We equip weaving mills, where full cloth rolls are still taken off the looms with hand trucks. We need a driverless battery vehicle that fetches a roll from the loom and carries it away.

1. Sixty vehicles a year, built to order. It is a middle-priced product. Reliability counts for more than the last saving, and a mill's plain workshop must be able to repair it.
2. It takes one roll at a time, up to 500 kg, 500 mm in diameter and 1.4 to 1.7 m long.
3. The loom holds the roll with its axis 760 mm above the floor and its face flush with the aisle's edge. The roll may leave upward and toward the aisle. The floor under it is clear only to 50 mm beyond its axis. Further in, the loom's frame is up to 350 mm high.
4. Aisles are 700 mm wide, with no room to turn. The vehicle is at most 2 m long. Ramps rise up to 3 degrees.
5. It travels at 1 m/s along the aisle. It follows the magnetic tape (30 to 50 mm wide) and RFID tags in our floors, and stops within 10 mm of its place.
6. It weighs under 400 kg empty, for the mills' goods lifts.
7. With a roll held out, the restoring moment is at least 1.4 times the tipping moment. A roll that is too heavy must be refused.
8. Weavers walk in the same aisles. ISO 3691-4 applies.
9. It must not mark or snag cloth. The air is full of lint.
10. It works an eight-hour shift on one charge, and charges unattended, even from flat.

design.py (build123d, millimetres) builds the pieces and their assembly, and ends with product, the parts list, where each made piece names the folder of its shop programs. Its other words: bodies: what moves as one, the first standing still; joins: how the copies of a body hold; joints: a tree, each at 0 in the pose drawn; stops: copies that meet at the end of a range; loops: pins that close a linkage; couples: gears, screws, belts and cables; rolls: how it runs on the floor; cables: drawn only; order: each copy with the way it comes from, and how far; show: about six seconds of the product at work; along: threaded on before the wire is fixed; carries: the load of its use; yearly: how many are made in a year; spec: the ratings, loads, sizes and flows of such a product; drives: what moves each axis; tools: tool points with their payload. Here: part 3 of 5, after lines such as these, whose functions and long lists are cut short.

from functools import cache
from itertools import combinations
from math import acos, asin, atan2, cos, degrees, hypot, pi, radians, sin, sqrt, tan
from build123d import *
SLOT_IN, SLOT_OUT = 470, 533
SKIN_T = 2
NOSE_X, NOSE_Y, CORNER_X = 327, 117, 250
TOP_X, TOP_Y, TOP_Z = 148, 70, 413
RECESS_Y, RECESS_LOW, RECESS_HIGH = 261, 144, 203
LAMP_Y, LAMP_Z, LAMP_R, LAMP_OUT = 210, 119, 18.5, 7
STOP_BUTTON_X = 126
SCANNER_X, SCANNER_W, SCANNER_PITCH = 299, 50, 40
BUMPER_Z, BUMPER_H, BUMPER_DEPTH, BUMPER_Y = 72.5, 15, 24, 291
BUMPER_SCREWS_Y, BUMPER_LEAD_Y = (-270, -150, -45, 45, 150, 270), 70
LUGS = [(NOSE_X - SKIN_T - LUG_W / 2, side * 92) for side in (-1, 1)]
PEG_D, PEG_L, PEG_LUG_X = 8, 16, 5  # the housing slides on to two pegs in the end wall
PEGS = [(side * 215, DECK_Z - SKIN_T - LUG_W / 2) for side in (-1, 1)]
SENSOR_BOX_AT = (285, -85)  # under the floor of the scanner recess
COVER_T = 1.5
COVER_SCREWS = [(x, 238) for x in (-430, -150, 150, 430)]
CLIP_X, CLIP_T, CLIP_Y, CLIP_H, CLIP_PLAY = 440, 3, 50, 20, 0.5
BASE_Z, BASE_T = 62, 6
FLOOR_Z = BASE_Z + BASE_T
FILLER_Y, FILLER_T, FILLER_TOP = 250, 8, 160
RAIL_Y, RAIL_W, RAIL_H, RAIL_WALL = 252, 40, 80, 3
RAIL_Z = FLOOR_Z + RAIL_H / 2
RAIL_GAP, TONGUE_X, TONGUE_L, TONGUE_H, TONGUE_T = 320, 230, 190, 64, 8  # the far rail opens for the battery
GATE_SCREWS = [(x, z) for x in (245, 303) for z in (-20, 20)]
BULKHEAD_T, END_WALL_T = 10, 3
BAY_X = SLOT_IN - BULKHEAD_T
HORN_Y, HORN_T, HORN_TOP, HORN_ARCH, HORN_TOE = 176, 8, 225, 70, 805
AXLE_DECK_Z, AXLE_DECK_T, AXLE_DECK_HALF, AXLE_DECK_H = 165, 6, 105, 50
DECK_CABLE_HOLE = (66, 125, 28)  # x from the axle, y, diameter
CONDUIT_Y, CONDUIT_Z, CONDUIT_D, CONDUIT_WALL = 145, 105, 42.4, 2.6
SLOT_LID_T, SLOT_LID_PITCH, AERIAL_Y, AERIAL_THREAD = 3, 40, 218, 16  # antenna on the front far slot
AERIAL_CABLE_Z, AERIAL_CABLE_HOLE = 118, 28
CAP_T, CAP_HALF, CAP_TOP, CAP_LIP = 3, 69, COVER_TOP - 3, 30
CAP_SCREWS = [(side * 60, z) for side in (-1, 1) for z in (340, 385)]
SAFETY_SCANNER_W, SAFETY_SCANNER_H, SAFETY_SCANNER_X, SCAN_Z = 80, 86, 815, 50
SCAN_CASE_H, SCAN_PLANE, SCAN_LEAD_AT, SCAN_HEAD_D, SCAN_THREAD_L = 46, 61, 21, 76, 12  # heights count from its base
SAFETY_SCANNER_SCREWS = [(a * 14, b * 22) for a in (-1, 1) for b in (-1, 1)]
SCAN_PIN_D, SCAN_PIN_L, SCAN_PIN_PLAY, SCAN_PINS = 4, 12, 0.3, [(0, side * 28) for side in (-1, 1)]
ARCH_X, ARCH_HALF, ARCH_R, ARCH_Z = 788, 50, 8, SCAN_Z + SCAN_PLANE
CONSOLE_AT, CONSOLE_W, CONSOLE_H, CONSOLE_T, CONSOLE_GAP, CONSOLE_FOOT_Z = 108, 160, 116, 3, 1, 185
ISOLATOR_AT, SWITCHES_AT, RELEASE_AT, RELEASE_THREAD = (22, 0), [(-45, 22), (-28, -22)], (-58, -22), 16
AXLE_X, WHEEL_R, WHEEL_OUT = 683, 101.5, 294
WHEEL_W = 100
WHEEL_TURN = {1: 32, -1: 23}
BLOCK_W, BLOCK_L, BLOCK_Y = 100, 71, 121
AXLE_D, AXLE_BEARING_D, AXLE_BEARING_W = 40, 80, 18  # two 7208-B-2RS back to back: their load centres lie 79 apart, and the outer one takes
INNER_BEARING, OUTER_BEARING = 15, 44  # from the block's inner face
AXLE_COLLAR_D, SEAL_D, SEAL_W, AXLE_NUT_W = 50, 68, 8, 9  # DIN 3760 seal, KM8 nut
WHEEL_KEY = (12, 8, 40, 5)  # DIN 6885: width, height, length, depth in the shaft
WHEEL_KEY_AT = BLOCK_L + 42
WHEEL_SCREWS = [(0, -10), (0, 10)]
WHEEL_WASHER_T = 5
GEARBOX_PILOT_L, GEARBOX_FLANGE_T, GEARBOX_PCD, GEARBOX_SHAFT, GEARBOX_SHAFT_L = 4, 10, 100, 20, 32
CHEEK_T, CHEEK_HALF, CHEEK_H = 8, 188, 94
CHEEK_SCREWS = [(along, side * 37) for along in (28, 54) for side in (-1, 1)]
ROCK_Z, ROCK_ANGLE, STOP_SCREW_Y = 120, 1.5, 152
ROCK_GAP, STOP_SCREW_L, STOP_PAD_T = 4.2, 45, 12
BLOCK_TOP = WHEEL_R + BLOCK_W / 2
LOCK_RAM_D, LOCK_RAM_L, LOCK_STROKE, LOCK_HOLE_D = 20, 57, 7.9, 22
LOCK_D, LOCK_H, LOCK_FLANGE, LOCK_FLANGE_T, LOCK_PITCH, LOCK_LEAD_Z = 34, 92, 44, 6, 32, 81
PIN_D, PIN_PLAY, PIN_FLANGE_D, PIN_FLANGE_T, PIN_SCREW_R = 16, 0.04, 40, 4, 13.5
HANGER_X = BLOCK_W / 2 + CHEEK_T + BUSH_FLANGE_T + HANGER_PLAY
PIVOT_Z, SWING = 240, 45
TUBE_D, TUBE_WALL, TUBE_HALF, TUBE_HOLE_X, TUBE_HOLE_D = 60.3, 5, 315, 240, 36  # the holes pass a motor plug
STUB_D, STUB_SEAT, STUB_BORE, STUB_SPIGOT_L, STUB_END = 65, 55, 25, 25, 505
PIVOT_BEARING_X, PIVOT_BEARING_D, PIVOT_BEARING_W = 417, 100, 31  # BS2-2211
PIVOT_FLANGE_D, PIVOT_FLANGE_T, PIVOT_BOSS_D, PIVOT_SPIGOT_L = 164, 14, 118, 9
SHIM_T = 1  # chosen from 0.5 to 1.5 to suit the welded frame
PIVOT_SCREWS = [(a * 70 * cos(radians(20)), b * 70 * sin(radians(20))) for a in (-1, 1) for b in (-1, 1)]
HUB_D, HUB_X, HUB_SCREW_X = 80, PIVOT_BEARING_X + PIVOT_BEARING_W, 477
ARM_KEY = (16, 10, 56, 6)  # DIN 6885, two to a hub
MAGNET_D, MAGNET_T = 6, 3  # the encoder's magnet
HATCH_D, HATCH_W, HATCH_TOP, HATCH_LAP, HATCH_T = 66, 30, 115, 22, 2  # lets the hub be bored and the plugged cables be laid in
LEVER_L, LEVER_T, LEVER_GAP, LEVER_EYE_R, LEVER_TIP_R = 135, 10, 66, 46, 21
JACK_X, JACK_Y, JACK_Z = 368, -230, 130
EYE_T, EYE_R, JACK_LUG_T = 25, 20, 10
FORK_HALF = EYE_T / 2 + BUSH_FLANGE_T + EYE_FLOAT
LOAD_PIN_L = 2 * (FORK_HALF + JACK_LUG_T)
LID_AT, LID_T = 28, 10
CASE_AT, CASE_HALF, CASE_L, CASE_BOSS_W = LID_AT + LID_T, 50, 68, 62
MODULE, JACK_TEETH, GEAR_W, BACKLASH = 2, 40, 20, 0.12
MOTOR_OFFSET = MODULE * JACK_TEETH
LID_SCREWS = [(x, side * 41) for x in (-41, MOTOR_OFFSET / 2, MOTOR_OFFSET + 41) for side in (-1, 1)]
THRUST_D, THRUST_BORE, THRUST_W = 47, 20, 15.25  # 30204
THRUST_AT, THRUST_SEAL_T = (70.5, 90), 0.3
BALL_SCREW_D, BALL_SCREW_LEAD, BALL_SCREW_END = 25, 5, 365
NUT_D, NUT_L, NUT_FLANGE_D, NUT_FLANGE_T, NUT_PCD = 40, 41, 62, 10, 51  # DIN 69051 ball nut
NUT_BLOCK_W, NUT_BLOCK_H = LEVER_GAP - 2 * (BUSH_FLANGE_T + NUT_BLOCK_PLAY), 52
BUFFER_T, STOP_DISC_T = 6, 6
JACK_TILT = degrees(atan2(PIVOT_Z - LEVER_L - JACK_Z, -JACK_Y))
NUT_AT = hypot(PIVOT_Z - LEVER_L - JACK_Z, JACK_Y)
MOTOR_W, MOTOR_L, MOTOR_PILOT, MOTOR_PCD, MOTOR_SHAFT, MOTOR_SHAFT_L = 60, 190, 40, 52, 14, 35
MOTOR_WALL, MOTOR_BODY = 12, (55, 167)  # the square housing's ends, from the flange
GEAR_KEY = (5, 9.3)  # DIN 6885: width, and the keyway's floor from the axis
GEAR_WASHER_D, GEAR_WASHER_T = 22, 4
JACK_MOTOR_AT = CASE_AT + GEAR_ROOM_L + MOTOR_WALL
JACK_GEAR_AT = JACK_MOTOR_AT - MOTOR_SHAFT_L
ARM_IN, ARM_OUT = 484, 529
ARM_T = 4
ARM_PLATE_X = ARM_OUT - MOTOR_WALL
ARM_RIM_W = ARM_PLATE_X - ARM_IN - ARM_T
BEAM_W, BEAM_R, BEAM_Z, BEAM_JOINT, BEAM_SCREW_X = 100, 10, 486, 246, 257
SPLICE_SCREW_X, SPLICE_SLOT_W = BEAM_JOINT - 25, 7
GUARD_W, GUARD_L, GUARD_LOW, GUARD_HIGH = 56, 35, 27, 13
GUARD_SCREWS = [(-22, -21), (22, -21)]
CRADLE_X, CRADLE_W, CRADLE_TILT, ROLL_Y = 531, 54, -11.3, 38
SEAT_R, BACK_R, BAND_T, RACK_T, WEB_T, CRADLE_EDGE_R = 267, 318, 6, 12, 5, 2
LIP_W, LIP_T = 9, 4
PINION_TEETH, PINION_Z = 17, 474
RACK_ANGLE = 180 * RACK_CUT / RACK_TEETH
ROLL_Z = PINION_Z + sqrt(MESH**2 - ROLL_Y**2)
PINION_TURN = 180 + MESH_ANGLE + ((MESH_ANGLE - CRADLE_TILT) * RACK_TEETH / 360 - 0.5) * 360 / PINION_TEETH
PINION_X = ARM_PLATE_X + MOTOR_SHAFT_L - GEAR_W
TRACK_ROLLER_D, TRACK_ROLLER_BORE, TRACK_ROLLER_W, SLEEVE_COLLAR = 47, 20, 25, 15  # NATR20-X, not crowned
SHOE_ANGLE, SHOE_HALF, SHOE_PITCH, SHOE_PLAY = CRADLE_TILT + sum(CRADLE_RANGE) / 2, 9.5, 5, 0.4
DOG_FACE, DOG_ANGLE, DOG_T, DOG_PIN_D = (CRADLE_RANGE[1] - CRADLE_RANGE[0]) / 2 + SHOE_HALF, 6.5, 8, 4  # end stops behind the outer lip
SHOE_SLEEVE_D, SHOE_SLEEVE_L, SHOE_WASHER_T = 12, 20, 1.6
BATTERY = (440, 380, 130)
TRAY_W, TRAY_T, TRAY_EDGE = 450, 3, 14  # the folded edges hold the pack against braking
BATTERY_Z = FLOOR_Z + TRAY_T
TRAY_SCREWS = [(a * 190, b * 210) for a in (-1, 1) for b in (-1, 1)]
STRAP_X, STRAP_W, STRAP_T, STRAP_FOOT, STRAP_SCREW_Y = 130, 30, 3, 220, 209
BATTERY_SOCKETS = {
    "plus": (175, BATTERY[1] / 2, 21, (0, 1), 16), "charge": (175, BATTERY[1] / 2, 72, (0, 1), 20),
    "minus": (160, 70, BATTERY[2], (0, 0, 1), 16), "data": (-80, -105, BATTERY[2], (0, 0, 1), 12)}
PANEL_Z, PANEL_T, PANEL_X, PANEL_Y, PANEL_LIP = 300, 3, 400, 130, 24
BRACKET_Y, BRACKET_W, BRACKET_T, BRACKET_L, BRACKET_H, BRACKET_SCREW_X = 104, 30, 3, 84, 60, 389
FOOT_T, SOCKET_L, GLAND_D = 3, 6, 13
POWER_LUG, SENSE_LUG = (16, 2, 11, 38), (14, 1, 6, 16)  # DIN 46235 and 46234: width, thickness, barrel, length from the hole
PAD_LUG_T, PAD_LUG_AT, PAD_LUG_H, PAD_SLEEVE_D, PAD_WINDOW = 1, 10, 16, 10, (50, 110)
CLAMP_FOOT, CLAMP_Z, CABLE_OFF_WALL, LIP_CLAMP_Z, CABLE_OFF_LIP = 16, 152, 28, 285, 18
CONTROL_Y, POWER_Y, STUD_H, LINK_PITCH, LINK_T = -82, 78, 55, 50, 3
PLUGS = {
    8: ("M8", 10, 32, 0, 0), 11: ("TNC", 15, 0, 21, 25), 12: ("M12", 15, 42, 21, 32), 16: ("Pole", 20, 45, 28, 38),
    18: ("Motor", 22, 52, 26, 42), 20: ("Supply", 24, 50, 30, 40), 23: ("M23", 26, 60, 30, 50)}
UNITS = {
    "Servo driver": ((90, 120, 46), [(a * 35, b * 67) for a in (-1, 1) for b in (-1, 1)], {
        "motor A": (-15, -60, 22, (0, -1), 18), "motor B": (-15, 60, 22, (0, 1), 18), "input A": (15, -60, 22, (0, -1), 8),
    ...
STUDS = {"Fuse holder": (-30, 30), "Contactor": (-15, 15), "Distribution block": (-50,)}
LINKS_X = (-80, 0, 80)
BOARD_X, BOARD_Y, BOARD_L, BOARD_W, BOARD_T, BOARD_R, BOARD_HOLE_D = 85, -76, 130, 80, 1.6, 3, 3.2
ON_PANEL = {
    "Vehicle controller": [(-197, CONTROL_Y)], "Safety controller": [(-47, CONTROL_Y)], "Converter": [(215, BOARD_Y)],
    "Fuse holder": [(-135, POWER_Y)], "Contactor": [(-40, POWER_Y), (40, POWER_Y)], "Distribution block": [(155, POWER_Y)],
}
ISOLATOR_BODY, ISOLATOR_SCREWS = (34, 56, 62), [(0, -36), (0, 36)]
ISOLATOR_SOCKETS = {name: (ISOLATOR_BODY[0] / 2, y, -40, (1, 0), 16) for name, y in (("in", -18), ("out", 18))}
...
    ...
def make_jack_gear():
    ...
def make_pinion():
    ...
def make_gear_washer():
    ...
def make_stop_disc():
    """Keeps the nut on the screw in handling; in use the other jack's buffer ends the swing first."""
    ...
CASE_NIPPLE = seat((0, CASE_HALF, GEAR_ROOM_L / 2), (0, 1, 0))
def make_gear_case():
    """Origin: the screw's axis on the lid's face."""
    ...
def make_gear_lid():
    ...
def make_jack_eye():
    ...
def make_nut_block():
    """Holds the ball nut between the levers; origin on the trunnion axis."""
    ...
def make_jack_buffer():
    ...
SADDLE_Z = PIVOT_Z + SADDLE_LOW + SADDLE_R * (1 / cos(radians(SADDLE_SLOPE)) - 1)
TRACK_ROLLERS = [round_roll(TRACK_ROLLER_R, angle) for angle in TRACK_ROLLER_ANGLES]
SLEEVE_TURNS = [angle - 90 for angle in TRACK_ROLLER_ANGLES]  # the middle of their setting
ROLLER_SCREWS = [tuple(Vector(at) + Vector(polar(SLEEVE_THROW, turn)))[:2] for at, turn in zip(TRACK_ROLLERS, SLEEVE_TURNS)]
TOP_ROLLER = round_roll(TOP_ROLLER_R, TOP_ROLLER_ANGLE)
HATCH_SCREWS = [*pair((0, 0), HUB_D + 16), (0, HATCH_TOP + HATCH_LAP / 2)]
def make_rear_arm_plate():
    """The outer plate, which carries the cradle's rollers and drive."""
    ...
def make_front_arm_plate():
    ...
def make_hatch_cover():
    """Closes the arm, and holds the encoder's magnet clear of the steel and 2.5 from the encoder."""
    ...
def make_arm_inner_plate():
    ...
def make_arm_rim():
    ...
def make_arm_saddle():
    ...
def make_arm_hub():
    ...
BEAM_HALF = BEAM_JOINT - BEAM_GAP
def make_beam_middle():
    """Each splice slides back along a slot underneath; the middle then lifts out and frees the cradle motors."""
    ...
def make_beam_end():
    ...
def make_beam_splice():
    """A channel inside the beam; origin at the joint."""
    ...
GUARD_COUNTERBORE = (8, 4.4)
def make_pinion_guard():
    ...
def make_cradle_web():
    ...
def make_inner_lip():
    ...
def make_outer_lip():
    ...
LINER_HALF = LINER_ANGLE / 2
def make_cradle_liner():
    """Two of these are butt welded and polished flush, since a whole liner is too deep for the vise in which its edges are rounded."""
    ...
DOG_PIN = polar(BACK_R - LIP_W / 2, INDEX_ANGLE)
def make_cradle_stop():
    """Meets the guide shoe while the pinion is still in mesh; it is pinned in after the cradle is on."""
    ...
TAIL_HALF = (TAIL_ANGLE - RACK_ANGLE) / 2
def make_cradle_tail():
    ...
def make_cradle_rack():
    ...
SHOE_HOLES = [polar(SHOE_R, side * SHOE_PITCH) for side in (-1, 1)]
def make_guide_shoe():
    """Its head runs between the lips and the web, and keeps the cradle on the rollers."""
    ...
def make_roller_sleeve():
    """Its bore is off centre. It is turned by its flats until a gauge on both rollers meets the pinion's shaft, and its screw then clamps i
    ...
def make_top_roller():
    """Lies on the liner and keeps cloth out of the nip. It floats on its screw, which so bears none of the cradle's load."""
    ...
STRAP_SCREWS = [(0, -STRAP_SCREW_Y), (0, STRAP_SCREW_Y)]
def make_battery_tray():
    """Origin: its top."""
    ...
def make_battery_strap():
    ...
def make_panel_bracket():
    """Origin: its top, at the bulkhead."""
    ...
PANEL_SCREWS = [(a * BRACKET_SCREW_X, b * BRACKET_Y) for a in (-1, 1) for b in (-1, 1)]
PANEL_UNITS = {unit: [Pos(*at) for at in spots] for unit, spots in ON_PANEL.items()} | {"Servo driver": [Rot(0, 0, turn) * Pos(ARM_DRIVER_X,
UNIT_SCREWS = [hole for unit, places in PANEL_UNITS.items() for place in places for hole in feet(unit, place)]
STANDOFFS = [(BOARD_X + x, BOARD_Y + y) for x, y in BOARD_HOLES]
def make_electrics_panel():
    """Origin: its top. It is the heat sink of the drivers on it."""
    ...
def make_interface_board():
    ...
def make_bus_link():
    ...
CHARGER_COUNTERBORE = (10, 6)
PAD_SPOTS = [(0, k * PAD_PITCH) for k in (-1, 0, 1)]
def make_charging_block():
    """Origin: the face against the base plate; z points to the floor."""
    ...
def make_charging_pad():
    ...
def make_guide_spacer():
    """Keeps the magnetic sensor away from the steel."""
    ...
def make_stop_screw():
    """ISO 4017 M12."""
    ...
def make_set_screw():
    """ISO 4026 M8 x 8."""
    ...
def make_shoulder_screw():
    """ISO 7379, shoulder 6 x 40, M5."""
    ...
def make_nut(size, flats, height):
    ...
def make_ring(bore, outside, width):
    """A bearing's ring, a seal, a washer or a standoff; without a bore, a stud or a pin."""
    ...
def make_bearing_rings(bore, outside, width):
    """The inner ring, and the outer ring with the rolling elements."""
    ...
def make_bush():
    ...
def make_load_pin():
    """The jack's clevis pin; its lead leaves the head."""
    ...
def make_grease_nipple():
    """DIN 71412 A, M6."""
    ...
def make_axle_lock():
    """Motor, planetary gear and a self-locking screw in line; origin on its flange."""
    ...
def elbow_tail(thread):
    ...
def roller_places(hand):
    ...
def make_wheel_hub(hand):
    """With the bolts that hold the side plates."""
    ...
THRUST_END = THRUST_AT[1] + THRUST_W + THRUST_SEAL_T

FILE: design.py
def make_ball_screw():
    shoulder = JACK_GEAR_AT + GEAR_W
    with BuildPart() as screw:
        revolve(half_section([(MOTOR_SHAFT, JACK_GEAR_AT + 0.3, shoulder), (THRUST_BORE, shoulder, THRUST_END), (BALL_SCREW_D, THRUST_END, BALL_SCREW_END)], edge=0.3), Axis.Z)
        with Locations((0, 0, JACK_GEAR_AT + 2)):
            Box(GEAR_KEY[1] - 0.3, GEAR_KEY[0], GEAR_W - 4, align=(Align.MIN, Align.CENTER, Align.MIN))
        holes([(0, 0)], 5, 15, Pos(0, 0, JACK_GEAR_AT) * FLIP)
        holes([(0, 0, BALL_SCREW_END)], 5, 15)
    return screw.part


def make_ball_nut():
    with BuildPart() as nut:
        with BuildSketch(Plane.XY.offset(NUT_L / 2)):
            Circle(NUT_FLANGE_D / 2)
            Rectangle(NUT_FLANGE_D, 48, mode=Mode.INTERSECT)
        extrude(amount=NUT_FLANGE_T)
        Cylinder(NUT_D / 2, NUT_L)
        add(seat((0, 24, (NUT_L + NUT_FLANGE_T) / 2), (0, 1, 0)) * make_grease_nipple())
        holes([(0, 0)], BALL_SCREW_D + 0.1)
        holes(circle_of(NUT_PCD), CLEAR[6], NUT_FLANGE_T, Pos(0, 0, NUT_L / 2 + NUT_FLANGE_T))
    return nut.part


def make_battery():
    with BuildPart() as battery:
        Box(*BATTERY, align=LOW)
        fillet(battery.edges(), 4)
        with BuildSketch(Plane.XY.offset(BATTERY[2] / 2)), Locations((0, BATTERY[1] / 2)):  # handle
            RectangleRounded(140, 76, 16)
            RectangleRounded(120, 56, 8, mode=Mode.SUBTRACT)
        extrude(amount=8, both=True)
        add(socket_bodies(BATTERY_SOCKETS))
    return battery.part


def socket_bodies(sockets):
    return [seat((x, y, z), Vector(way)) * Solid.make_cylinder(diameter / 2, SOCKET_L) for x, y, z, way, diameter in sockets.values()]


def lug_mouth(barrel, length):
    return seat((0, length, barrel / 2), (0, 1, 0))


def make_cable_lug(width, thickness, barrel, length):
    with BuildPart() as lug:
        with BuildSketch():
            with Locations((0, (length - width / 2) / 2)):
                SlotCenterToCenter(length - width / 2, width, rotation=90)
        extrude(amount=thickness)
        with Locations(lug_mouth(barrel, length)):
            Cylinder(barrel / 2, min(length - 9, 20), align=HIGH)
        holes([(0, 0)], 8.4)
    return lug.part


def make_pad_lug():
    with BuildPart() as lug:
        with BuildSketch():
            with Locations((0, 3.5)):
                SlotCenterToCenter(7, 14, rotation=90)
        extrude(amount=PAD_LUG_T)
        with Locations((0, PAD_LUG_AT)):
            Cylinder(3.5, PAD_LUG_H, align=LOW)
        holes([(0, 0)], 5.3)
    return lug.part


def make_cable_clamp(cable, height):
    """Origin: its adhesive foot; the cable runs along y."""
    with BuildPart() as clamp:
        Box(CLAMP_FOOT, CLAMP_FOOT, 2, align=LOW)
        Box(cable + 4, CLAMP_FOOT / 2, height + cable / 2 + 2, align=LOW)
        holes([(0, 0)], cable + 0.2, on=seat((0, 0, height), (0, 1, 0)))
    return clamp.part


@cache
def make_unit(name):
    """A cased unit on its foot plate, with its sockets and studs."""
    size, screws, sockets = UNITS[name]
    with BuildPart() as unit:
        Box(*size, align=LOW)
        fillet(unit.edges().filter_by(Axis.Z), min(size[:2]) / (2.2 if name == "Contactor" else 16))
        Box(*[max(size[k], *[2 * abs(hole[k]) + 10 for hole in screws]) for k in (0, 1)], FOOT_T, align=LOW)
        holes(screws, CLEAR[4])
        if sockets:
            add(socket_bodies(sockets))
        for x in STUDS.get(name, ()):
            with Locations((x, 0, STUD_H)):
                Cylinder(4, 14, align=LOW)
        if name == "Servo driver":
            with Locations((0, 0, size[2])), GridLocations(12, 0, 7, 1):  # cooling fins
                Box(3, size[1] - 12, 6, align=LOW)
    return unit.part


SCANNER_BASE_H = 28


def make_scanner():
    with BuildPart() as scanner:
        Box(SCANNER_W, SCANNER_W, SCANNER_BASE_H, align=LOW)
        fillet(scanner.edges().filter_by(Axis.Z), 3)
        extrude(across(0, SCANNER_BASE_H / 2, SCANNER_W / 2) * rounded(SCANNER_W - 14, SCANNER_BASE_H - 12, 2), -0.6, mode=Mode.SUBTRACT)  # status window
        revolve(half_section([(SCANNER_W - 4, SCANNER_BASE_H, RECESS_HIGH - RECESS_LOW - 3)], edge=3), Axis.Z)
        holes([(x - SCANNER_X, y) for x, y in SCANNER_SCREWS], 3, 8, FLIP)
    return scanner.part


SCAN_LEAD = seat((-SAFETY_SCANNER_W / 2 - SOCKET_L, 0, SCAN_LEAD_AT), (-1, 0, 0))


def make_safety_scanner():
    """Origin: its base. The round head is its window; the lead leaves at the back."""
    with BuildPart() as scanner:
        extrude(rounded(SAFETY_SCANNER_W, SAFETY_SCANNER_W, 6), SCAN_CASE_H)
        revolve(half_section([(SCAN_HEAD_D, 0, SAFETY_SCANNER_H)], edge=4), Axis.Z)
        with Locations(SCAN_LEAD):
            Cylinder(GLAND_D / 2, SOCKET_L, align=HIGH)
        holes(SAFETY_SCANNER_SCREWS, 5, SCAN_THREAD_L, FLIP)
        holes(SCAN_PINS, SCAN_PIN_D + SCAN_PIN_PLAY, SCAN_PIN_L - BASE_T + 1, FLIP)
    return scanner.part


def make_bumper():
    """A rubber switch edge on its aluminium rail, mitred to the nose."""
    line = [(nose_x(y), y) for y in (-BUMPER_Y, -NOSE_Y, NOSE_Y, BUMPER_Y)]
    with BuildPart() as bumper:
        extrude(Pos(0, 0, BUMPER_Z) * outline(*line, *reversed(beside(line, BUMPER_DEPTH))), BUMPER_H / 2, both=True)
        front = [Vector(x, y, BUMPER_Z) for x, y in beside(line, BUMPER_DEPTH)]
        fillet([edge for edge in bumper.edges() if all(any(hypot(v.X - p.X, v.Y - p.Y) < 0.1 for p in front) for v in edge.vertices())], 4)
        for y in BUMPER_SCREWS_Y:
            holes([(0, 0)], 4, 10, on_nose(y, BUMPER_Z) * FLIP)
    return bumper.part


BARREL_L, SWITCH_L = 18, 30  # M22 x 1.5


def make_lamp():
    with BuildPart() as lamp:
        with Locations((0, 0, LAMP_OUT)):
            Sphere(LAMP_R)
        split(bisect_by=Plane.XY)
        Cylinder(11, BARREL_L, align=HIGH)
    return lamp.part


def make_stop_button():
    with BuildPart() as button:
        revolve(half_section([(22, -2 * BARREL_L, 0), (30, 0, 18), (36, 18, 26)], edge=1.5), Axis.Z)
        for z in (6, 12):  # rings on the collar
            revolve(Plane.XZ * outline((14.2, z), (16, z - 1.5), (16, z + 1.5)), Axis.Z, mode=Mode.SUBTRACT)
    return button.part


def make_panel_switch(key):
    with BuildPart() as switch:
        revolve(half_section([(22, -SWITCH_L, 0), (29, 0, 8), (21, 8, 11)], edge=1), Axis.Z)
        if key:
            with Locations((0, 0, 11)):
                Box(3, 20, 20, align=LOW)
    return switch.part


def make_isolator():
    """Origin: its flange, on the outside of the console."""
    with BuildPart() as isolator:
        extrude(rounded(*ISOLATOR_BODY[:2], 3), -ISOLATOR_BODY[2])
        extrude(rounded(52, 82, 5), FOOT_T)
        revolve(half_section([(44, FOOT_T, 12)], edge=2), Axis.Z)
        with Locations((0, 0, 12)):
            Box(9, 40, 16, align=LOW)
        add(socket_bodies(ISOLATOR_SOCKETS))
        holes(ISOLATOR_SCREWS, CLEAR[4])
    return isolator.part


def make_tube_bush():
    """Slit, so that it goes round the cables. Origin: the crown of the torque tube."""
    with BuildPart() as bush:
        revolve(half_section([(TUBE_HOLE_D + 0.4, -14, 0), (TUBE_HOLE_D + 5, 0, 2)], [(TUBE_HOLE_D - 4, -14, 2)]), Axis.Z)
    return bush.part


def make_encoder():
    with BuildPart() as encoder:
        with BuildSketch():
            SlotCenterToCenter(ENCODER_PITCH, 16)
        extrude(amount=FOOT_T)
        revolve(half_section([(19.8, 0.5 - END_WALL_T, 0), (30, 0, 22)]), Axis.Z)
        holes(pair((0, 0), ENCODER_PITCH), CLEAR[4])
    return encoder.part


def make_block_sensor(size, screws, hole):
    """A potted sensor with screw holes right through."""
    with BuildPart() as sensor:
        Box(*size, align=LOW)
        fillet(sensor.edges().filter_by(Axis.Z), 3)
        holes(screws, hole)
    return sensor.part


AERIAL_BARREL = 14


def make_antenna():
    with BuildPart() as antenna:
        revolve(half_section([(AERIAL_THREAD, -AERIAL_BARREL, 0), (22, 0, 12), (14, 12, 90)], edge=1), Axis.Z)
    return antenna.part


def make_release_socket():
    """With its screw cap."""
    with BuildPart() as socket:
        revolve(half_section([(RELEASE_THREAD, -AERIAL_BARREL, 0), (20, 0, 4), (15, 4, 18)], edge=1), Axis.Z)
    return socket.part


def make_limit_switch():
    """An inductive cube; it senses the lever at the end of its swing."""
    with BuildPart() as switch:
        Box(LIMIT_W, LIMIT_W, LIMIT_W, align=LOW)
        fillet(switch.edges().filter_by(Axis.Z), 3)
        with Locations(*spots(pair((0, 0), LIMIT_PITCH), rise(LIMIT_W))):
            CounterBoreHole(CLEAR[5] / 2, 5, 5)
    return switch.part


# Where the copies sit. A part's own z points the way that it comes from; each list holds the front end first


def on(frames, *places):
    return [frame * place for frame in frames for place in places]


def spots(points, face=Location()):
    return [face * Pos(*point) for point in points]


def rise(z):
    return Pos(0, 0, z)


def under(points, z):
    return [Pos(x, y, z) * FLIP for x, y in points]


ENDS = [Rot(0, 0, 180), Location()]
SIDES = [Location(), Rot(0, 0, 180)]


def on_arms(points, x, turn=0):
    """Places on both arms, which are mirror images."""
    return [end * across(hand * y, z, x) * Rot(0, 0, hand * turn) for end, hand in zip(ENDS, (-1, 1)) for y, z in points]


HOUSINGS = on(ENDS, Pos(SLOT_OUT, 0, 0))
BULKHEADS, END_WALLS = on(ENDS, across(0, 0, BAY_X)), on(ENDS, across(0, 0, SLOT_OUT))
DECKS = on(ENDS, Pos(AXLE_X, 0, AXLE_DECK_Z))
CHEEKS = on(on(ENDS, Pos(AXLE_X, 0, WHEEL_R)), *SIDES)
DRIVES = on(CHEEKS, seat((0, BLOCK_Y, 0), (0, 1, 0), (-1, 0, 0)))
HANDS = (-1, 1, -1, 1)
WHEELS = [drive * rise(AXLE_SEAT_AT + WHEEL_W / 2) * Rot(0, 0, WHEEL_TURN[hand]) for drive, hand in zip(DRIVES, HANDS)]
ROLLER_PLACES = [wheel * place for wheel, hand in zip(WHEELS, HANDS) for place in roller_places(hand)]
BRIDGE_PINS = on(CHEEKS, seat((BLOCK_W / 2, 0, ROCK_Z - WHEEL_R), (-1, 0, 0), (0, 0, 1)))
SHAFTS = on(ENDS, seat((0, 0, PIVOT_Z), (1, 0, 0), (0, 0, -1)))
LEVER_PINS = on(ENDS, *[seat((JACK_X + s * (LEVER_GAP / 2 + LEVER_T), 0, PIVOT_Z - LEVER_L), (s, 0, 0), (0, 1, 0)) for s in (-1, 1)])
LOAD_PINS = on(ENDS, seat((JACK_X - LOAD_PIN_L / 2, JACK_Y, JACK_Z), (-1, 0, 0), (0, 1, 0)))
JACKS = on(ENDS, Pos(JACK_X, JACK_Y, JACK_Z) * Rot(JACK_TILT, 0, 0) * seat((0, 0, 0), (0, 1, 0), (-1, 0, 0)))
NUTS = on(JACKS, rise(NUT_AT))
JACK_MOTORS = on(JACKS, Pos(MOTOR_OFFSET, 0, JACK_MOTOR_AT) * Rot(0, 180, 0))
JACK_SHAFTS = on(JACK_MOTORS, Rot(0, 0, 180 / JACK_TEETH))
MOTOR_GEARS, SCREW_GEARS = on(JACK_SHAFTS, rise(MOTOR_SHAFT_L - GEAR_W)), on(JACKS, rise(JACK_GEAR_AT + GEAR_W) * FLIP)
CRADLE_MOTORS = on(ENDS, across(0, PINION_Z, ARM_PLATE_X))
PINIONS = on_arms([(0, PINION_Z)], PINION_X, PINION_TURN)
CRADLES = on_arms([(ROLL_Y, ROLL_Z)], CRADLE_X, CRADLE_TILT)
ROLLER_SLEEVES = [on_arms([at], ARM_OUT, turn)[k] for k in range(2) for at, turn in zip(TRACK_ROLLERS, SLEEVE_TURNS)]
SHOES = on_arms([(ROLL_Y, ROLL_Z)], ARM_OUT, SHOE_ANGLE)
LAMPS = on(HOUSINGS, *[on_nose(side * LAMP_Y, LAMP_Z) for side in (-1, 1)])
STOP_BUTTONS = on(HOUSINGS, Pos(STOP_BUTTON_X, 0, TOP_Z))
SLOT_X = (SLOT_IN + SLOT_OUT) / 2
ISOLATOR, RELEASE_SOCKET, *SWITCHES = spots([ISOLATOR_AT, RELEASE_AT, *SWITCHES_AT], CONSOLE_FACE)
SLOT_LID = Pos(-SLOT_X, 0, FILLER_TOP)
ANTENNA = SLOT_LID * Pos(0, AERIAL_Y, SLOT_LID_T)
GATE = seat((0, RAIL_Y + RAIL_W - RAIL_WALL, RAIL_Z), (0, 1, 0), (1, 0, 0))
FRONT_PADS, REAR_PADS = ([deck * Pos(0, side * STOP_SCREW_Y, AXLE_DECK_T) for side in (-1, 1)] for deck in DECKS)
LOCKS = on(REAR_PADS, rise(STOP_PAD_T))
HATCHES = on(ENDS, across(0, PIVOT_Z, ARM_OUT))
DOGS = on(CRADLES, rise(LIP_T), rise(LIP_T + DOG_T) * Rot(0, 180, 0))
SENSOR_BOXES = on(HOUSINGS, Pos(*SENSOR_BOX_AT, RECESS_LOW - SKIN_T) * FLIP)
JUNCTIONS = [wall * Pos(side * JUNCTION_Y, JUNCTION_Z, END_WALL_T) for wall, side in zip(END_WALLS, (1, -1))]
RELAY = Pos(*RELAY_AT, FLOOR_Z)
BRACKETS = on(ENDS, *[Pos(BAY_X, side * BRACKET_Y, PANEL_Z - PANEL_T) for side in (-1, 1)])
PANEL = rise(PANEL_Z)
ARM_DRIVERS = on([PANEL], *PANEL_UNITS["Servo driver"])
LINKS = [Pos(x, POWER_Y, PANEL_Z + STUD_H) for x in LINKS_X]
FUSE_STUD = Pos(ON_PANEL["Fuse holder"][0][0] + STUDS["Fuse holder"][0], POWER_Y, PANEL_Z + STUD_H) * Rot(0, 0, 90)
SENSE_STUD = LINKS[0] * Pos(LINK_PITCH / 2, 0, LINK_T) * Rot(0, 0, 180)
PAD_LUGS = [Pos(*CHARGER_AT, BASE_Z) * Pos(x, -y) * Rot(0, 0, -90) for x, y in PAD_SPOTS]
STRAPS = [Pos(side * STRAP_X, 0, BATTERY_Z) for side in (-1, 1)]
PIVOTS = on(BULKHEADS, Pos(0, PIVOT_Z, -SHIM_T))
CHARGER_FACE = Pos(*CHARGER_AT, BASE_Z) * FLIP
PADS = spots(PAD_SPOTS, CHARGER_FACE * rise(CHARGER[2] - PAD_SUNK))
LIMITS = on(BULKHEADS, Pos(LIMIT_Y, LIMIT_Z) * FLIP)
SAFETY_SCANNERS = on(ENDS, Pos(SAFETY_SCANNER_X, 0, ARCH_Z) * FLIP)
GUIDES = on(ENDS, Pos(GUIDE_X, 0, BASE_Z) * FLIP)
READER, READER_SIZE = Pos(*READER_AT, BASE_Z) * FLIP, (76, 40, 20)
ROLL_SENSOR_L = 28


def ahead_of(socket):
    """The places of the clamps on the panel's lips that hold the cables from this socket of the arm drivers."""
    x, _, _, (_, side), _ = UNITS["Servo driver"][2][socket]
    return on(ARM_DRIVERS, seat((x, side * PANEL_Y, LIP_CLAMP_Z - PANEL_Z), (0, side, 0), (1, 0, 0)))


def over_conduits(walls, side, face):
    """The places of clamps on these walls, above the far (1) or the near (-1) conduits."""
    return [wall * Pos(hand * side * CONDUIT_Y, CLAMP_Z) * face for wall, hand in zip(walls, (-1, 1))]


AERIAL_GROMMETS = on(BULKHEADS, Pos(-AERIAL_Y, AERIAL_CABLE_Z, BULKHEAD_T / 2) * FLIP)
AT = {
    "Base plate": [rise(BASE_Z)],
    "Side rail": [Pos(0, -RAIL_Y - RAIL_W / 2, RAIL_Z)],
    "Rail stub": [Pos(side * (BAY_X + RAIL_GAP) / 2, RAIL_Y + RAIL_W / 2, RAIL_Z) * Rot(0, turn, 0) for side, turn in ((-1, 180), (1, 0))],
    "Rail tongue": [GATE * Rot(0, 0, turn) * rise(-TONGUE_T) for turn in (180, 0)],
    "Battery gate": [GATE],
    "Gate screw": spots(at_both_ends(GATE_SCREWS), GATE * rise(RAIL_WALL)),
    "Bulkhead": BULKHEADS,
    "End wall": END_WALLS,
    "Horn": on(ENDS, lengthwise(0, 0, -HORN_Y), lengthwise(0, 0, HORN_Y + HORN_T)),
    "Axle deck": DECKS,
    "Stop pad": FRONT_PADS,
    "Lock pad": REAR_PADS,
    "Housing peg": on(END_WALLS, *spots(PEGS)),
    "Nose plate": on(ENDS, rise(BASE_Z)),
    "Slot filler": [lengthwise(side * SLOT_X, FLOOR_Z, -FILLER_Y) for side in (-1, 1)] + [lengthwise(SLOT_X, FLOOR_Z, FILLER_Y + FILLER_T)],
    "Lid filler": [lengthwise(-SLOT_X, FLOOR_Z, FILLER_Y + FILLER_T)],
    "Conduit": on(BULKHEADS, *spots(CONDUITS)),
    "Jack lug": on(ENDS, *[across(JACK_Y, JACK_Z, JACK_X + x) for x in (-FORK_HALF - JACK_LUG_T, FORK_HALF)]),
    "Bulkhead cap": on(BULKHEADS, rise(-CAP_T)),
    "Cap screw": on(BULKHEADS, *under(CAP_SCREWS, -CAP_T)),
    **{name: HOUSINGS for name in ("Hood", "Nose", "Brow", "Recess liner", "Flank left", "Flank right", "Notch plate left", "Notch plate right", "Bumper")},
    "Mask": HOUSINGS[:1],
    "Console mask": HOUSINGS[1:],
    "Housing lug": on(HOUSINGS, *spots(LUGS, rise(FLOOR_Z))),
    "Peg lug": on(END_WALLS, *spots(PEGS, rise(PEG_LUG_X))),
    "Housing screw": on(HOUSINGS, *under(LUGS, BASE_Z)),
    "Centre cover": ENDS,
    "Cover clip": on(ENDS, *[across(0, 0, side * CLIP_X - CLIP_T / 2) for side in (-1, 1)]),
    "Cover screw": on(ENDS, *under(COVER_SCREWS, BASE_Z - COVER_T)),
    "Bumper screw": on(HOUSINGS, *[on_nose(y, BUMPER_Z) * rise(-SKIN_T) * FLIP for y in BUMPER_SCREWS_Y]),
    "Lamp": LAMPS,
    "Lamp nut": on(LAMPS, rise(-SKIN_T) * FLIP),
    "Stop button": STOP_BUTTONS,
    "Button nut": on(STOP_BUTTONS, rise(-SKIN_T) * FLIP),
    "Scanner": on(HOUSINGS, Pos(SCANNER_X, 0, RECESS_LOW)),
    "Scanner screw": on(HOUSINGS, *under(SCANNER_SCREWS, RECESS_LOW - SKIN_T)),
    "Safety scanner": SAFETY_SCANNERS,
    "Safety scanner pin": on(SAFETY_SCANNERS, *spots(SCAN_PINS, rise(-BASE_T))),
    "Safety scanner screw": on(SAFETY_SCANNERS, *under(SAFETY_SCANNER_SCREWS, -BASE_T)),
    "Bridge cheek": on(CHEEKS, across(0, 0, BLOCK_W / 2)),
    "Cheek screw": on(CHEEKS, *[across(side * (BLOCK_Y + along), z, BLOCK_W / 2 + CHEEK_T) for side in (-1, 1) for along, z in CHEEK_SCREWS]),
    "Bridge pin": BRIDGE_PINS,
    "Bridge pin screw": on(BRIDGE_PINS, *spots(PIN_SCREWS, rise(PIN_FLANGE_T))),
    "Hanger": on(CHEEKS, across(0, ROCK_Z - WHEEL_R, HANGER_X)),
    "Hanger bush": on(BRIDGE_PINS, rise(BLOCK_W / 2 - HANGER_X)),
    "Hanger screw": on(DECKS, *spots(HANGER_SCREWS, rise(AXLE_DECK_T))),
    "Stop screw": on(FRONT_PADS, rise(BLOCK_TOP + STOP_SCREW_L - AXLE_DECK_Z - AXLE_DECK_T)),
    "Stop screw nut": on(FRONT_PADS, rise(STOP_PAD_T)),
    "Axle lock": LOCKS,
    "Axle lock ram": on(REAR_PADS, rise(BLOCK_TOP + ROCK_GAP - AXLE_DECK_Z - AXLE_DECK_T)),
    "Lock screw": on(LOCKS, *spots(LOCK_SCREWS, rise(LOCK_FLANGE_T))),
    **{name: DRIVES for name in ("Bearing block", "Axle", "Wheel gearmotor", "Wheel gearmotor shaft")},
    **{name: on(DRIVES, *[rise(z + AXLE_BEARING_W) * FLIP for z in (OUTER_BEARING, INNER_BEARING)]) for name in ("Axle bearing inner", "Axle bearing outer")},
    "Axle spacer": on(DRIVES, rise(OUTER_BEARING) * FLIP),
    "Distance ring": on(DRIVES, rise(OUTER_BEARING) * FLIP, rise(INNER_BEARING) * FLIP),
    "Axle nut": on(DRIVES, rise(INNER_BEARING) * FLIP),
    "Axle seal": on(DRIVES, rise(BLOCK_L - SEAL_W)),
    "Gearbox screw": on(DRIVES, *under(circle_of(GEARBOX_PCD), -GEARBOX_FLANGE_T)),
    "Wheel key": on(DRIVES, seat((AXLE_D / 2 - WHEEL_KEY[3], 0, WHEEL_KEY_AT), (1, 0, 0), (0, 0, 1))),
    "Wheel washer": on(DRIVES, rise(AXLE_END + 1)),
    "Wheel screw": on(DRIVES, *spots(WHEEL_SCREWS, rise(AXLE_END + 1 + WHEEL_WASHER_T))),
    "Wheel hub left": WHEELS[0::2],
    "Wheel hub right": WHEELS[1::2],
    "Wheel plate left": on(WHEELS[0::2], Location(), Rot(0, 180, 0)),
    "Wheel plate right": on(WHEELS[1::2], Location(), Rot(0, 180, 0)),
    "Wheel roller": ROLLER_PLACES,
    "Roller axle": ROLLER_PLACES,
    "Torque tube": [across(0, PIVOT_Z, 0)],
    "Pivot stub": SHAFTS,
    "Lever": on(ENDS, *[across(0, PIVOT_Z, JACK_X + x) for x in (-LEVER_GAP / 2 - LEVER_T, LEVER_GAP / 2)]),
    **{name: on(SHAFTS, rise(PIVOT_BEARING_X)) for name in ("Pivot bearing inner", "Pivot bearing outer")},
    "Pivot housing": PIVOTS,
    "Pivot shim": PIVOTS,
    "Pivot screw": on(PIVOTS, *under(PIVOT_SCREWS, -PIVOT_FLANGE_T)),
    "Arm key": on(on(SHAFTS, *SIDES), seat((STUB_SEAT / 2 - ARM_KEY[3], 0, STUB_END - ARM_KEY[2] / 2), (1, 0, 0), (0, 0, 1))),
    "Hub set screw": on(on(SHAFTS, *SIDES), seat((STUB_SEAT / 2 - ARM_KEY[3] + ARM_KEY[1] + 8, 0, HUB_SCREW_X), (1, 0, 0))),
    "Lever pin": LEVER_PINS,
    "Lever pin screw": on(LEVER_PINS, *spots(PIN_SCREWS, rise(PIN_FLANGE_T))),

    "Load pin": LOAD_PINS,
    "Clevis pin screw": on(LOAD_PINS, *spots(PIN_SCREWS, rise(PIN_FLANGE_T))),
    "Gear case": on(JACKS, rise(CASE_AT)),
    "Gear lid": on(JACKS, rise(LID_AT)),
    "Lid screw": on(JACKS, *under(LID_SCREWS, LID_AT)),
    "Jack eye": on(JACKS, seat((EYE_T / 2, 0, 0), (-1, 0, 0), (0, 0, 1))),
    "Eye bush": on(JACKS, *[seat((s * EYE_T / 2, 0, 0), (s, 0, 0)) for s in (-1, 1)]),
    "Jack buffer": on(JACKS, rise(CASE_AT + CASE_L)),
    "Jack gearmotor": JACK_MOTORS,
    "Jack gearmotor shaft": JACK_SHAFTS,
    "Jack motor screw": on(JACK_MOTORS, *spots(circle_of(MOTOR_PCD), rise(MOTOR_WALL))),
    "Motor gear": MOTOR_GEARS,
    "Screw gear": SCREW_GEARS,
    **{f"{name} {part}": on(gears, rise(GEAR_W + z)) for name, gears in (("Motor gear", MOTOR_GEARS), ("Screw gear", SCREW_GEARS), ("Pinion", PINIONS)) for part, z in (("washer", 0), ("screw", GEAR_WASHER_T))},
    **{name: on(JACKS, rise(THRUST_AT[1]), rise(THRUST_AT[0] + THRUST_W) * FLIP) for name in ("Thrust bearing cone", "Thrust bearing cup")},
    "Thrust nut": on(JACKS, rise(THRUST_AT[0]) * FLIP),
    "Thrust seal": on(JACKS, rise(THRUST_AT[1] + THRUST_W)),
    "Grease nipple": on(JACKS, rise(CASE_AT) * CASE_NIPPLE),
    "Ball screw": JACKS,
    "Stop disc": on(JACKS, rise(BALL_SCREW_END)),
    "Stop disc screw": on(JACKS, rise(BALL_SCREW_END + STOP_DISC_T)),
    "Ball nut": NUTS,
    "Nut block": NUTS,
    "Nut bush": on(NUTS, *[seat((s * NUT_BLOCK_W / 2, 0, 0), (s, 0, 0)) for s in (-1, 1)]),
    "Ball nut screw": on(NUTS, *spots(circle_of(NUT_PCD), rise(NUT_L / 2 + NUT_FLANGE_T))),
    "Front arm plate": [ENDS[0] * across(0, PIVOT_Z, ARM_PLATE_X)],
    "Rear arm plate": [ENDS[1] * across(0, PIVOT_Z, ARM_PLATE_X)],
    "Arm inner plate": on(ENDS, across(0, PIVOT_Z, ARM_IN)),
    **{name: on(ENDS, across(0, PIVOT_Z, ARM_IN + ARM_T)) for name in ("Arm rim", "Arm saddle")},
    "Arm hub": on(SHAFTS, rise(HUB_X)),
    "Beam end": on(ENDS, across(0, BEAM_Z, BEAM_JOINT)),
    "Beam middle": [across(0, BEAM_Z, -BEAM_HALF)],
    "Beam splice": on(ENDS, across(0, BEAM_Z, BEAM_JOINT)),
    "Splice screw": on(ENDS, *under([(SPLICE_SCREW_X, 0)], BEAM_Z - BEAM_W / 2)),
    "Beam screw": on(ENDS, *[seat((BEAM_SCREW_X, s * BEAM_W / 2, BEAM_Z), (0, s, 0)) for s in (-1, 1)]),
    "Cradle gearmotor": CRADLE_MOTORS,
    "Cradle gearmotor shaft": on(PINIONS, rise(GEAR_W - MOTOR_SHAFT_L)),
    "Cradle motor screw": on(CRADLE_MOTORS, *spots(circle_of(MOTOR_PCD, 0), rise(MOTOR_WALL))),
    "Pinion": PINIONS,
    "Pinion guard": on(CRADLE_MOTORS, rise(MOTOR_WALL)),
    "Guard screw": on(CRADLE_MOTORS, *spots(GUARD_SCREWS, rise(MOTOR_WALL + GUARD_L - GUARD_COUNTERBORE[1]))),
    "Roller sleeve": ROLLER_SLEEVES,
    **{name: on(ROLLER_SLEEVES, rise(SLEEVE_COLLAR)) for name in ("Track roller inner", "Track roller outer")},
    "Roller washer": on_arms(ROLLER_SCREWS, ARM_OUT + SLEEVE_COLLAR + TRACK_ROLLER_W),
    "Roller screw": on_arms(ROLLER_SCREWS, ARM_OUT + SLEEVE_COLLAR + TRACK_ROLLER_W + 2.5),
    "Guide shoe": SHOES,
    "Shoe sleeve": on(SHOES, *spots(SHOE_HOLES)),
    "Shoe washer": on(SHOES, *spots(SHOE_HOLES, rise(SHOE_SLEEVE_L))),
    "Shoe screw": on(SHOES, *spots(SHOE_HOLES, rise(SHOE_SLEEVE_L + SHOE_WASHER_T))),
    "Top roller": on_arms([TOP_ROLLER], ARM_OUT + 0.2),
    "Top roller screw": on_arms([TOP_ROLLER], ARM_OUT),
    "Roll sensor": on(ENDS, Pos(ARM_IN + ARM_T + ARM_RIM_W / 2, 0, SADDLE_Z - ROLL_SENSOR_L - 0.3)),
    "Hatch cover": HATCHES,
    "Hatch screw": on(HATCHES, *spots(HATCH_SCREWS, rise(HATCH_T))),
    "Encoder magnet": on(HATCHES, rise(HATCH_T - MAGNET_T)),
    **{name: CRADLES for name in ("Cradle rack", "Inner lip", "Outer lip")},
    "Cradle liner": on(CRADLES, *[Rot(0, 0, side * LINER_HALF) for side in (-1, 1)]),
    "Cradle web": on(CRADLES, rise(CRADLE_W - WEB_T)),
    "Cradle tail": on(CRADLES, *[Rot(0, 0, side * (RACK_ANGLE + TAIL_HALF)) for side in (-1, 1)]),
    "Cradle stop": DOGS,
    "Stop pin": on(CRADLES, *[Pos(side * DOG_PIN[0], DOG_PIN[1], LIP_T + DOG_T) * FLIP for side in (1, -1)]),
    "Battery tray": [rise(BATTERY_Z)],
    "Tray screw": spots(TRAY_SCREWS, rise(BATTERY_Z)),
    "Battery": [rise(BATTERY_Z)],
    "Battery strap": STRAPS,
    "Strap stud": on(STRAPS, *spots(STRAP_SCREWS, rise(-TRAY_T))),
    "Strap nut": on(STRAPS, *spots(STRAP_SCREWS, rise(STRAP_T))),
    "Panel bracket": BRACKETS,
    "Bracket screw": on(BULKHEADS, *under(BRACKET_SCREWS, -BRACKET_T)),
    "Electrics panel": [PANEL],
    "Panel stud": on(BRACKETS, Pos(BRACKET_SCREW_X - BAY_X, 0, -BRACKET_T)),
    "Panel nut": spots(PANEL_SCREWS, PANEL),
    **{unit: on([PANEL], *places) for unit, places in PANEL_UNITS.items() if unit != "Servo driver"},
    "Arm driver": ARM_DRIVERS,
    "Unit stud": spots(UNIT_SCREWS, PANEL * rise(-PANEL_T)),
    "Unit nut": spots(UNIT_SCREWS, PANEL * rise(FOOT_T)),
    "Jack cable clamp": ahead_of("motor A"),
    "Cradle cable clamp": ahead_of("motor B"),
    "Sensor cable clamp": ahead_of("input B"),
    "Supply cable clamp": over_conduits(BULKHEADS, 1, FLIP) + over_conduits(END_WALLS, 1, rise(END_WALL_T)),
    "Trunk cable clamp": over_conduits(BULKHEADS, -1, FLIP),
    "Bus link": LINKS,
    "Stud nut": [FUSE_STUD * rise(POWER_LUG[1]), LINKS[0] * Pos(-LINK_PITCH / 2, 0, LINK_T), SENSE_STUD * rise(SENSE_LUG[1]), *on(LINKS[1:], *spots(pair((0, 0), LINK_PITCH), rise(LINK_T)))],
    "Cable lug": [FUSE_STUD],
    "Sense lug": [SENSE_STUD],
    "Standoff": spots(STANDOFFS, PANEL * rise(-PANEL_T)),
    "Interface board": [PANEL * Pos(BOARD_X, BOARD_Y, STANDOFF_H - PANEL_T)],
    "Board screw": spots(STANDOFFS, PANEL * rise(STANDOFF_H - PANEL_T + BOARD_T)),
    "Wheel driver": on(END_WALLS, WHEEL_DRIVER_ON_WALL),
    "Encoder": on(END_WALLS, Pos(0, PIVOT_Z, END_WALL_T)),
    "Wall stud": on(END_WALLS, *spots(WALL_STUDS + sum(JUNCTION_STUDS, []))),
    "Wall nut": [place for wall, studs in zip(END_WALLS, JUNCTION_STUDS) for place in spots(WALL_STUDS + studs, wall * rise(END_WALL_T + FOOT_T))],
    "Junction box": JUNCTIONS,
    "Sensor box": SENSOR_BOXES,
    "Box stud": on(SENSOR_BOXES, *spots(feet("Sensor box"), rise(-SKIN_T))),
    "Box nut": on(SENSOR_BOXES, *spots(feet("Sensor box"), rise(FOOT_T))),
    "Charge relay": [RELAY],
    "Relay screw": spots(feet("Charge relay"), RELAY * rise(FOOT_T)),
    "Limit switch": LIMITS,
    "Limit screw": on(LIMITS, *spots(pair((0, 0), LIMIT_PITCH), rise(LIMIT_W - 5))),
    "Guide spacer": GUIDES,
    "Guide sensor": on(GUIDES, rise(SPACER_T)),
    "Guide screw": on(ENDS, *under(GUIDE_SCREWS, BASE_Z - SPACER_T - GUIDE_H)),
    "Station reader": [READER],
    "Reader screw": spots(pair((0, 0), READER_PITCH), READER * rise(READER_SIZE[2])),
    "Slot lid": [SLOT_LID],
    "Slot lid screw": spots(SLOT_LID_SCREWS, SLOT_LID * rise(SLOT_LID_T)),
    "Antenna": [ANTENNA],
    "Release socket": [RELEASE_SOCKET],
    "Antenna nut": on([ANTENNA], rise(-SLOT_LID_T) * FLIP),
    "Socket nut": on([RELEASE_SOCKET], rise(-CONSOLE_T) * FLIP),
    "Console": [Location()],
    "Console screw": spots(CONSOLE_SCREWS, across(0, 0, CONSOLE_LEG_X)),
    "Isolator": [ISOLATOR],
    "Isolator stud": spots(ISOLATOR_SCREWS, ISOLATOR * rise(-CONSOLE_T)),
    "Isolator nut": spots(ISOLATOR_SCREWS, ISOLATOR * rise(FOOT_T)),
    "Key switch": SWITCHES[:1],
    "Reset button": SWITCHES[1:],
    "Switch nut": on(SWITCHES, rise(-CONSOLE_T) * FLIP),
    "Charging block": [CHARGER_FACE],
    "Block screw": spots(pair((0, 0), 2 * CHARGER_SCREW_X), CHARGER_FACE * rise(CHARGER[2] - CHARGER_COUNTERBORE[1])),
    "Charging pad": PADS,
    "Pad screw": on(PADS, rise(PAD[2])),
    "Pad sleeve": on(PADS, FLIP),
    "Pad lug": PAD_LUGS,
    "Pad nut": on(PAD_LUGS, rise(PAD_LUG_T)),
    "Bulkhead grommet": AERIAL_GROMMETS[:1],
    "Blind grommet": AERIAL_GROMMETS[1:],
    "Tube bush": on(ENDS, seat((TUBE_HOLE_X, TUBE_D / 2, PIVOT_Z), (0, 1, 0))),
    "Deck grommet": on(DECKS, *[Pos(DECK_CABLE_HOLE[0], side * DECK_CABLE_HOLE[1], AXLE_DECK_T / 2) for side in (-1, 1)]),
}


def placed(name, piece):
    return [place * piece for place in AT[name]]


def place_of(copy):
    name, _, number = copy.rpartition("-")
    return AT[name][int(number) - 1]


# Plugs

END_NAMES = ("front", "rear")
SOCKETS = {name: unit[2] for name, unit in UNITS.items()} | MOTOR_SOCKETS | {"Battery": BATTERY_SOCKETS, "Isolator": ISOLATOR_SOCKETS}
SOCKETS |= {name: SOCKETS["Servo driver"] for name in ("Arm driver", "Wheel driver")}
BLOCK, SAFETY, CONTROLLER, BOARD = (f"{name}-1" for name in ("Distribution block", "Safety controller", "Vehicle controller", "Interface board"))
UP, DOWN, BACK, AHEAD, FAR = [0, 0, 1], [0, 0, -1], [1, 0, 0], [-1, 0, 0], [0, 1, 0]
MATED, TAILS = {}, {}


def mate(copy, *sockets, elbow=None, form="plug"):
    """Puts plugs or caps on these sockets; elbow is the way that an angled one points, in the unit's own frame."""
    for socket in sockets:
        x, y, z, direction, thread = SOCKETS[copy.rpartition("-")[0]][socket]
        name, place = f"{PLUGS[thread][0]} {'elbow' if elbow else form}", place_of(copy) * seat((x, y, z), Vector(direction), elbow and tuple(elbow))
        AT.setdefault(name, []).append(place)
        MATED.setdefault(copy, []).append(f"{name}-{len(AT[name])}")
        TAILS[copy, socket] = place * (elbow_tail(thread) if elbow else rise(PLUGS[thread][2]))


mate("Battery-1", "plus", "charge", elbow=BACK)
mate("Battery-1", "minus", elbow=FAR)
mate("Battery-1", "data", elbow=AHEAD)
mate("Isolator-1", "in", "out")
mate("Charge relay-1", "battery", elbow=AHEAD)
mate("Charge relay-1", "contact")
mate(BLOCK, "front wheels", "rear wheels", "minus", elbow=DOWN)
mate(BLOCK, "front arms", "sense", elbow=AHEAD)
mate(BLOCK, "rear arms", elbow=BACK)
mate(BLOCK, "converter")
mate("Converter-1", "48 V", "24 V", elbow=AHEAD)
mate(CONTROLLER, "battery", "reader", "antenna", elbow=DOWN)
mate(CONTROLLER, "board", elbow=BACK)
mate(SAFETY, "front load", "rear load", "front wheels", "rear wheels", elbow=DOWN)
mate(SAFETY, "rear driver", *SAFETY_PLUGS, elbow=BACK)
mate(SAFETY, "front driver", elbow=AHEAD)
mate(SAFETY, "contactor 1", "contactor 2", elbow=FAR)
for n, side in ((1, -1), (2, 1)):
    mate(f"Contactor-{n}", "coil and mirror contact", elbow=UP)
    mate(f"Arm driver-{n}", *SOCKETS["Arm driver"])
    mate(f"Wheel driver-{n}", "supply", elbow=(0, -side, 0))
    mate(f"Wheel driver-{n}", "motor A", "motor B", elbow=UP)
    mate(f"Wheel driver-{n}", "bus", elbow=(0, side, 0))
    mate(f"Wheel driver-{n}", "input A", "input B")
    mate(f"Junction box-{n}", "trunk", "A1", "B1", "A2", "A3")
    mate(f"Junction box-{n}", "B2", "B3", form=("cap", "plug")[n - 1])
    mate(f"Sensor box-{n}", "scanner", "bumper", "stop button", "lamp A", "lamp B")
    mate(f"Jack gearmotor-{n}", "motor", elbow=UP)
    mate(f"Cradle gearmotor-{n}", "motor")
for n in range(1, 5):
    mate(f"Wheel gearmotor-{n}", "motor", elbow=FAR)


if __name__ == "__main__":
    axle_bearing = make_bearing_rings(AXLE_D, AXLE_BEARING_D, AXLE_BEARING_W)
    pivot_bearing = make_bearing_rings(STUB_SEAT, PIVOT_BEARING_D, PIVOT_BEARING_W)
    thrust_bearing = make_bearing_rings(THRUST_BORE, THRUST_D, THRUST_W)
    track_roller = make_bearing_rings(TRACK_ROLLER_BORE, TRACK_ROLLER_D, TRACK_ROLLER_W)
    assembly = Compound(children=[
        *placed("Base plate", make_base_plate()),  # Base plate
        *placed("Side rail", make_side_rail()),  # Side rail
        *placed("Rail stub", make_rail_stub()),  # Rail stub
        *placed("Rail tongue", make_rail_tongue()),  # Rail tongue
        *placed("Battery gate", make_battery_gate()),  # Battery gate
        *placed("Bulkhead", make_bulkhead()),  # Bulkhead
        *placed("End wall", make_end_wall()),  # End wall
        *placed("Horn", make_horn()),  # Horn
        *placed("Axle deck", make_axle_deck()),  # Axle deck
        *placed("Stop pad", make_stop_pad()),  # Stop pad
        *placed("Lock pad", make_lock_pad()),  # Lock pad
        *placed("Nose plate", make_nose_plate()),  # Nose plate
        *placed("Slot filler", make_slot_filler()),  # Slot filler
        *placed("Lid filler", make_lid_filler()),  # Lid filler
        *placed("Console", make_console()),  # Console
        *placed("Slot lid", make_slot_lid()),  # Slot lid
        *placed("Conduit", make_conduit()),  # Conduit
        *placed("Jack lug", make_jack_lug()),  # Jack lug
        *placed("Bulkhead cap", make_bulkhead_cap()),  # Bulkhead cap
        *placed("Hood", make_hood()),  # Hood
        *placed("Mask", make_mask()),  # Mask
        *placed("Console mask", make_console_mask()),  # Console mask
        *placed("Nose", make_nose()),  # Nose
        *placed("Brow", make_brow()),  # Brow
        *placed("Recess liner", make_recess_liner()),  # Recess liner
        *placed("Flank left", make_flank_left()),  # Flank left
        *placed("Flank right", make_flank_right()),  # Flank right
        *placed("Notch plate left", make_notch_plate_left()),  # Notch plate left
        *placed("Notch plate right", make_notch_plate_right()),  # Notch plate right
        *placed("Housing lug", make_housing_lug()),  # Housing lug
        *placed("Peg lug", make_peg_lug()),  # Peg lug
        *placed("Centre cover", make_centre_cover()),  # Centre cover
        *placed("Cover clip", make_cover_clip()),  # Cover clip
        *placed("Bridge cheek", make_bridge_cheek()),  # Bridge cheek
        *placed("Bridge pin", make_trunnion_pin()),  # Bridge pin
        *placed("Hanger", make_hanger()),  # Hanger
        *placed("Hanger bush", make_bush()),  # Hanger bush
        *placed("Bearing block", make_bearing_block()),  # Bearing block
        *placed("Axle", make_axle()),  # Axle
        *placed("Axle spacer", make_axle_spacer()),  # Axle spacer
        *placed("Distance ring", make_distance_ring()),  # Distance ring
        *placed("Wheel washer", make_wheel_washer()),  # Wheel washer
        *placed("Torque tube", make_torque_tube()),  # Torque tube
        *placed("Pivot stub", make_pivot_stub()),  # Pivot stub
        *placed("Lever", make_lever()),  # Lever
        *placed("Pivot housing", make_pivot_housing()),  # Pivot housing
        *placed("Pivot shim", make_pivot_shim()),  # Pivot shim
        *placed("Lever pin", make_trunnion_pin()),  # Lever pin
        *placed("Load pin", make_load_pin()),  # Load pin
        *placed("Gear case", make_gear_case()),  # Gear case
        *placed("Gear lid", make_gear_lid()),  # Gear lid
        *placed("Jack eye", make_jack_eye()),  # Jack eye
        *placed("Eye bush", make_bush()),  # Eye bush
        *placed("Jack buffer", make_jack_buffer()),  # Jack buffer
        *placed("Motor gear", make_jack_gear()),  # Motor gear
        *placed("Screw gear", make_jack_gear()),  # Screw gear
        *placed("Motor gear washer", make_gear_washer()),  # Motor gear washer
        *placed("Screw gear washer", make_gear_washer()),  # Screw gear washer
        *placed("Stop disc", make_stop_disc()),  # Stop disc
        *placed("Nut block", make_nut_block()),  # Nut block
        *placed("Nut bush", make_bush()),  # Nut bush
        *placed("Front arm plate", make_front_arm_plate()),  # Front arm plate
        *placed("Rear arm plate", make_rear_arm_plate()),  # Rear arm plate
        *placed("Arm inner plate", make_arm_inner_plate()),  # Arm inner plate
        *placed("Arm rim", make_arm_rim()),  # Arm rim
        *placed("Arm saddle", make_arm_saddle()),  # Arm saddle
        *placed("Arm hub", make_arm_hub()),  # Arm hub
        *placed("Hatch cover", make_hatch_cover()),  # Hatch cover
        *placed("Beam end", make_beam_end()),  # Beam end
        *placed("Beam middle", make_beam_middle()),  # Beam middle
        *placed("Beam splice", make_beam_splice()),  # Beam splice
        *placed("Pinion", make_pinion()),  # Pinion
        *placed("Pinion washer", make_gear_washer()),  # Pinion washer
        *placed("Pinion guard", make_pinion_guard()),  # Pinion guard
        *placed("Roller sleeve", make_roller_sleeve()),  # Roller sleeve
        *placed("Guide shoe", make_guide_shoe()),  # Guide shoe
        *placed("Top roller", make_top_roller()),  # Top roller
        *placed("Cradle liner", make_cradle_liner()),  # Cradle liner
        *placed("Cradle rack", make_cradle_rack()),  # Cradle rack
        *placed("Cradle tail", make_cradle_tail()),  # Cradle tail
        *placed("Cradle web", make_cradle_web()),  # Cradle web
        *placed("Inner lip", make_inner_lip()),  # Inner lip
        *placed("Outer lip", make_outer_lip()),  # Outer lip
        *placed("Cradle stop", make_cradle_stop()),  # Cradle stop
        *placed("Battery tray", make_battery_tray()),  # Battery tray
        *placed("Battery strap", make_battery_strap()),  # Battery strap
        *placed("Panel bracket", make_panel_bracket()),  # Panel bracket
        *placed("Electrics panel", make_electrics_panel()),  # Electrics panel
        *placed("Interface board", make_interface_board()),  # Interface board
        *placed("Bus link", make_bus_link()),  # Bus link
        *placed("Charging block", make_charging_block()),  # Charging block
        *placed("Charging pad", make_charging_pad()),  # Charging pad
        *placed("Guide spacer", make_guide_spacer()),  # Guide spacer
        *placed("Stop screw", make_stop_screw()),  # Stop screw
        *placed("Stop screw nut", make_nut(12, 18, 10.8)),  # Stop screw nut
        *placed("Axle lock", make_axle_lock()),  # Axle lock
        *placed("Axle lock ram", make_ring(0, LOCK_RAM_D, LOCK_RAM_L)),  # Axle lock ram
        *placed("Stop pin", make_ring(DOG_PIN_D - 1.6, DOG_PIN_D, LIP_T + DOG_T)),  # Stop pin
        *placed("Hub set screw", make_set_screw()),  # Hub set screw
        *placed("Top roller screw", make_shoulder_screw()),  # Top roller screw
        *placed("Roller washer", make_ring(13, 24, 2.5)),  # Roller washer
        *placed("Stud nut", make_nut(8, 13, 6.8)),  # Stud nut

        *placed("Cable lug", make_cable_lug(*POWER_LUG)),  # Cable lug
        *placed("Sense lug", make_cable_lug(*SENSE_LUG)),  # Sense lug
        *placed("Pad lug", make_pad_lug()),  # Pad lug
        *placed("Pad sleeve", make_ring(5.3, PAD_SLEEVE_D, CHARGER[2] - PAD_SUNK)),  # Pad sleeve
        *placed("Jack cable clamp", make_cable_clamp(8, CABLE_OFF_LIP)),  # Jack cable clamp
        *placed("Cradle cable clamp", make_cable_clamp(7, CABLE_OFF_LIP)),  # Cradle cable clamp
        *placed("Sensor cable clamp", make_cable_clamp(4, CABLE_OFF_LIP)),  # Sensor cable clamp
        *placed("Supply cable clamp", make_cable_clamp(13, CABLE_OFF_WALL)),  # Supply cable clamp
        *placed("Trunk cable clamp", make_cable_clamp(10, CABLE_OFF_WALL)),  # Trunk cable clamp
        *placed("Housing peg", make_ring(0, PEG_D, PEG_L)),  # Housing peg
        *placed("Pad nut", make_nut(5, 8, 4.7)),  # Pad nut
        *placed("Standoff", make_ring(3, STANDOFF_D, STANDOFF_H)),  # Standoff
        *placed("Lamp nut", make_nut(22, 27, 6)),  # Lamp nut
        *placed("Button nut", make_nut(22, 27, 6)),  # Button nut
        *placed("Switch nut", make_nut(22, 27, 6)),  # Switch nut
        *placed("Antenna nut", make_nut(AERIAL_THREAD, 19, 4)),  # Antenna nut
        *placed("Socket nut", make_nut(RELEASE_THREAD, 19, 4)),  # Socket nut
        *placed("Wheel hub left", make_wheel_hub(-1)),  # Wheel hub left
        *placed("Wheel hub right", make_wheel_hub(1)),  # Wheel hub right
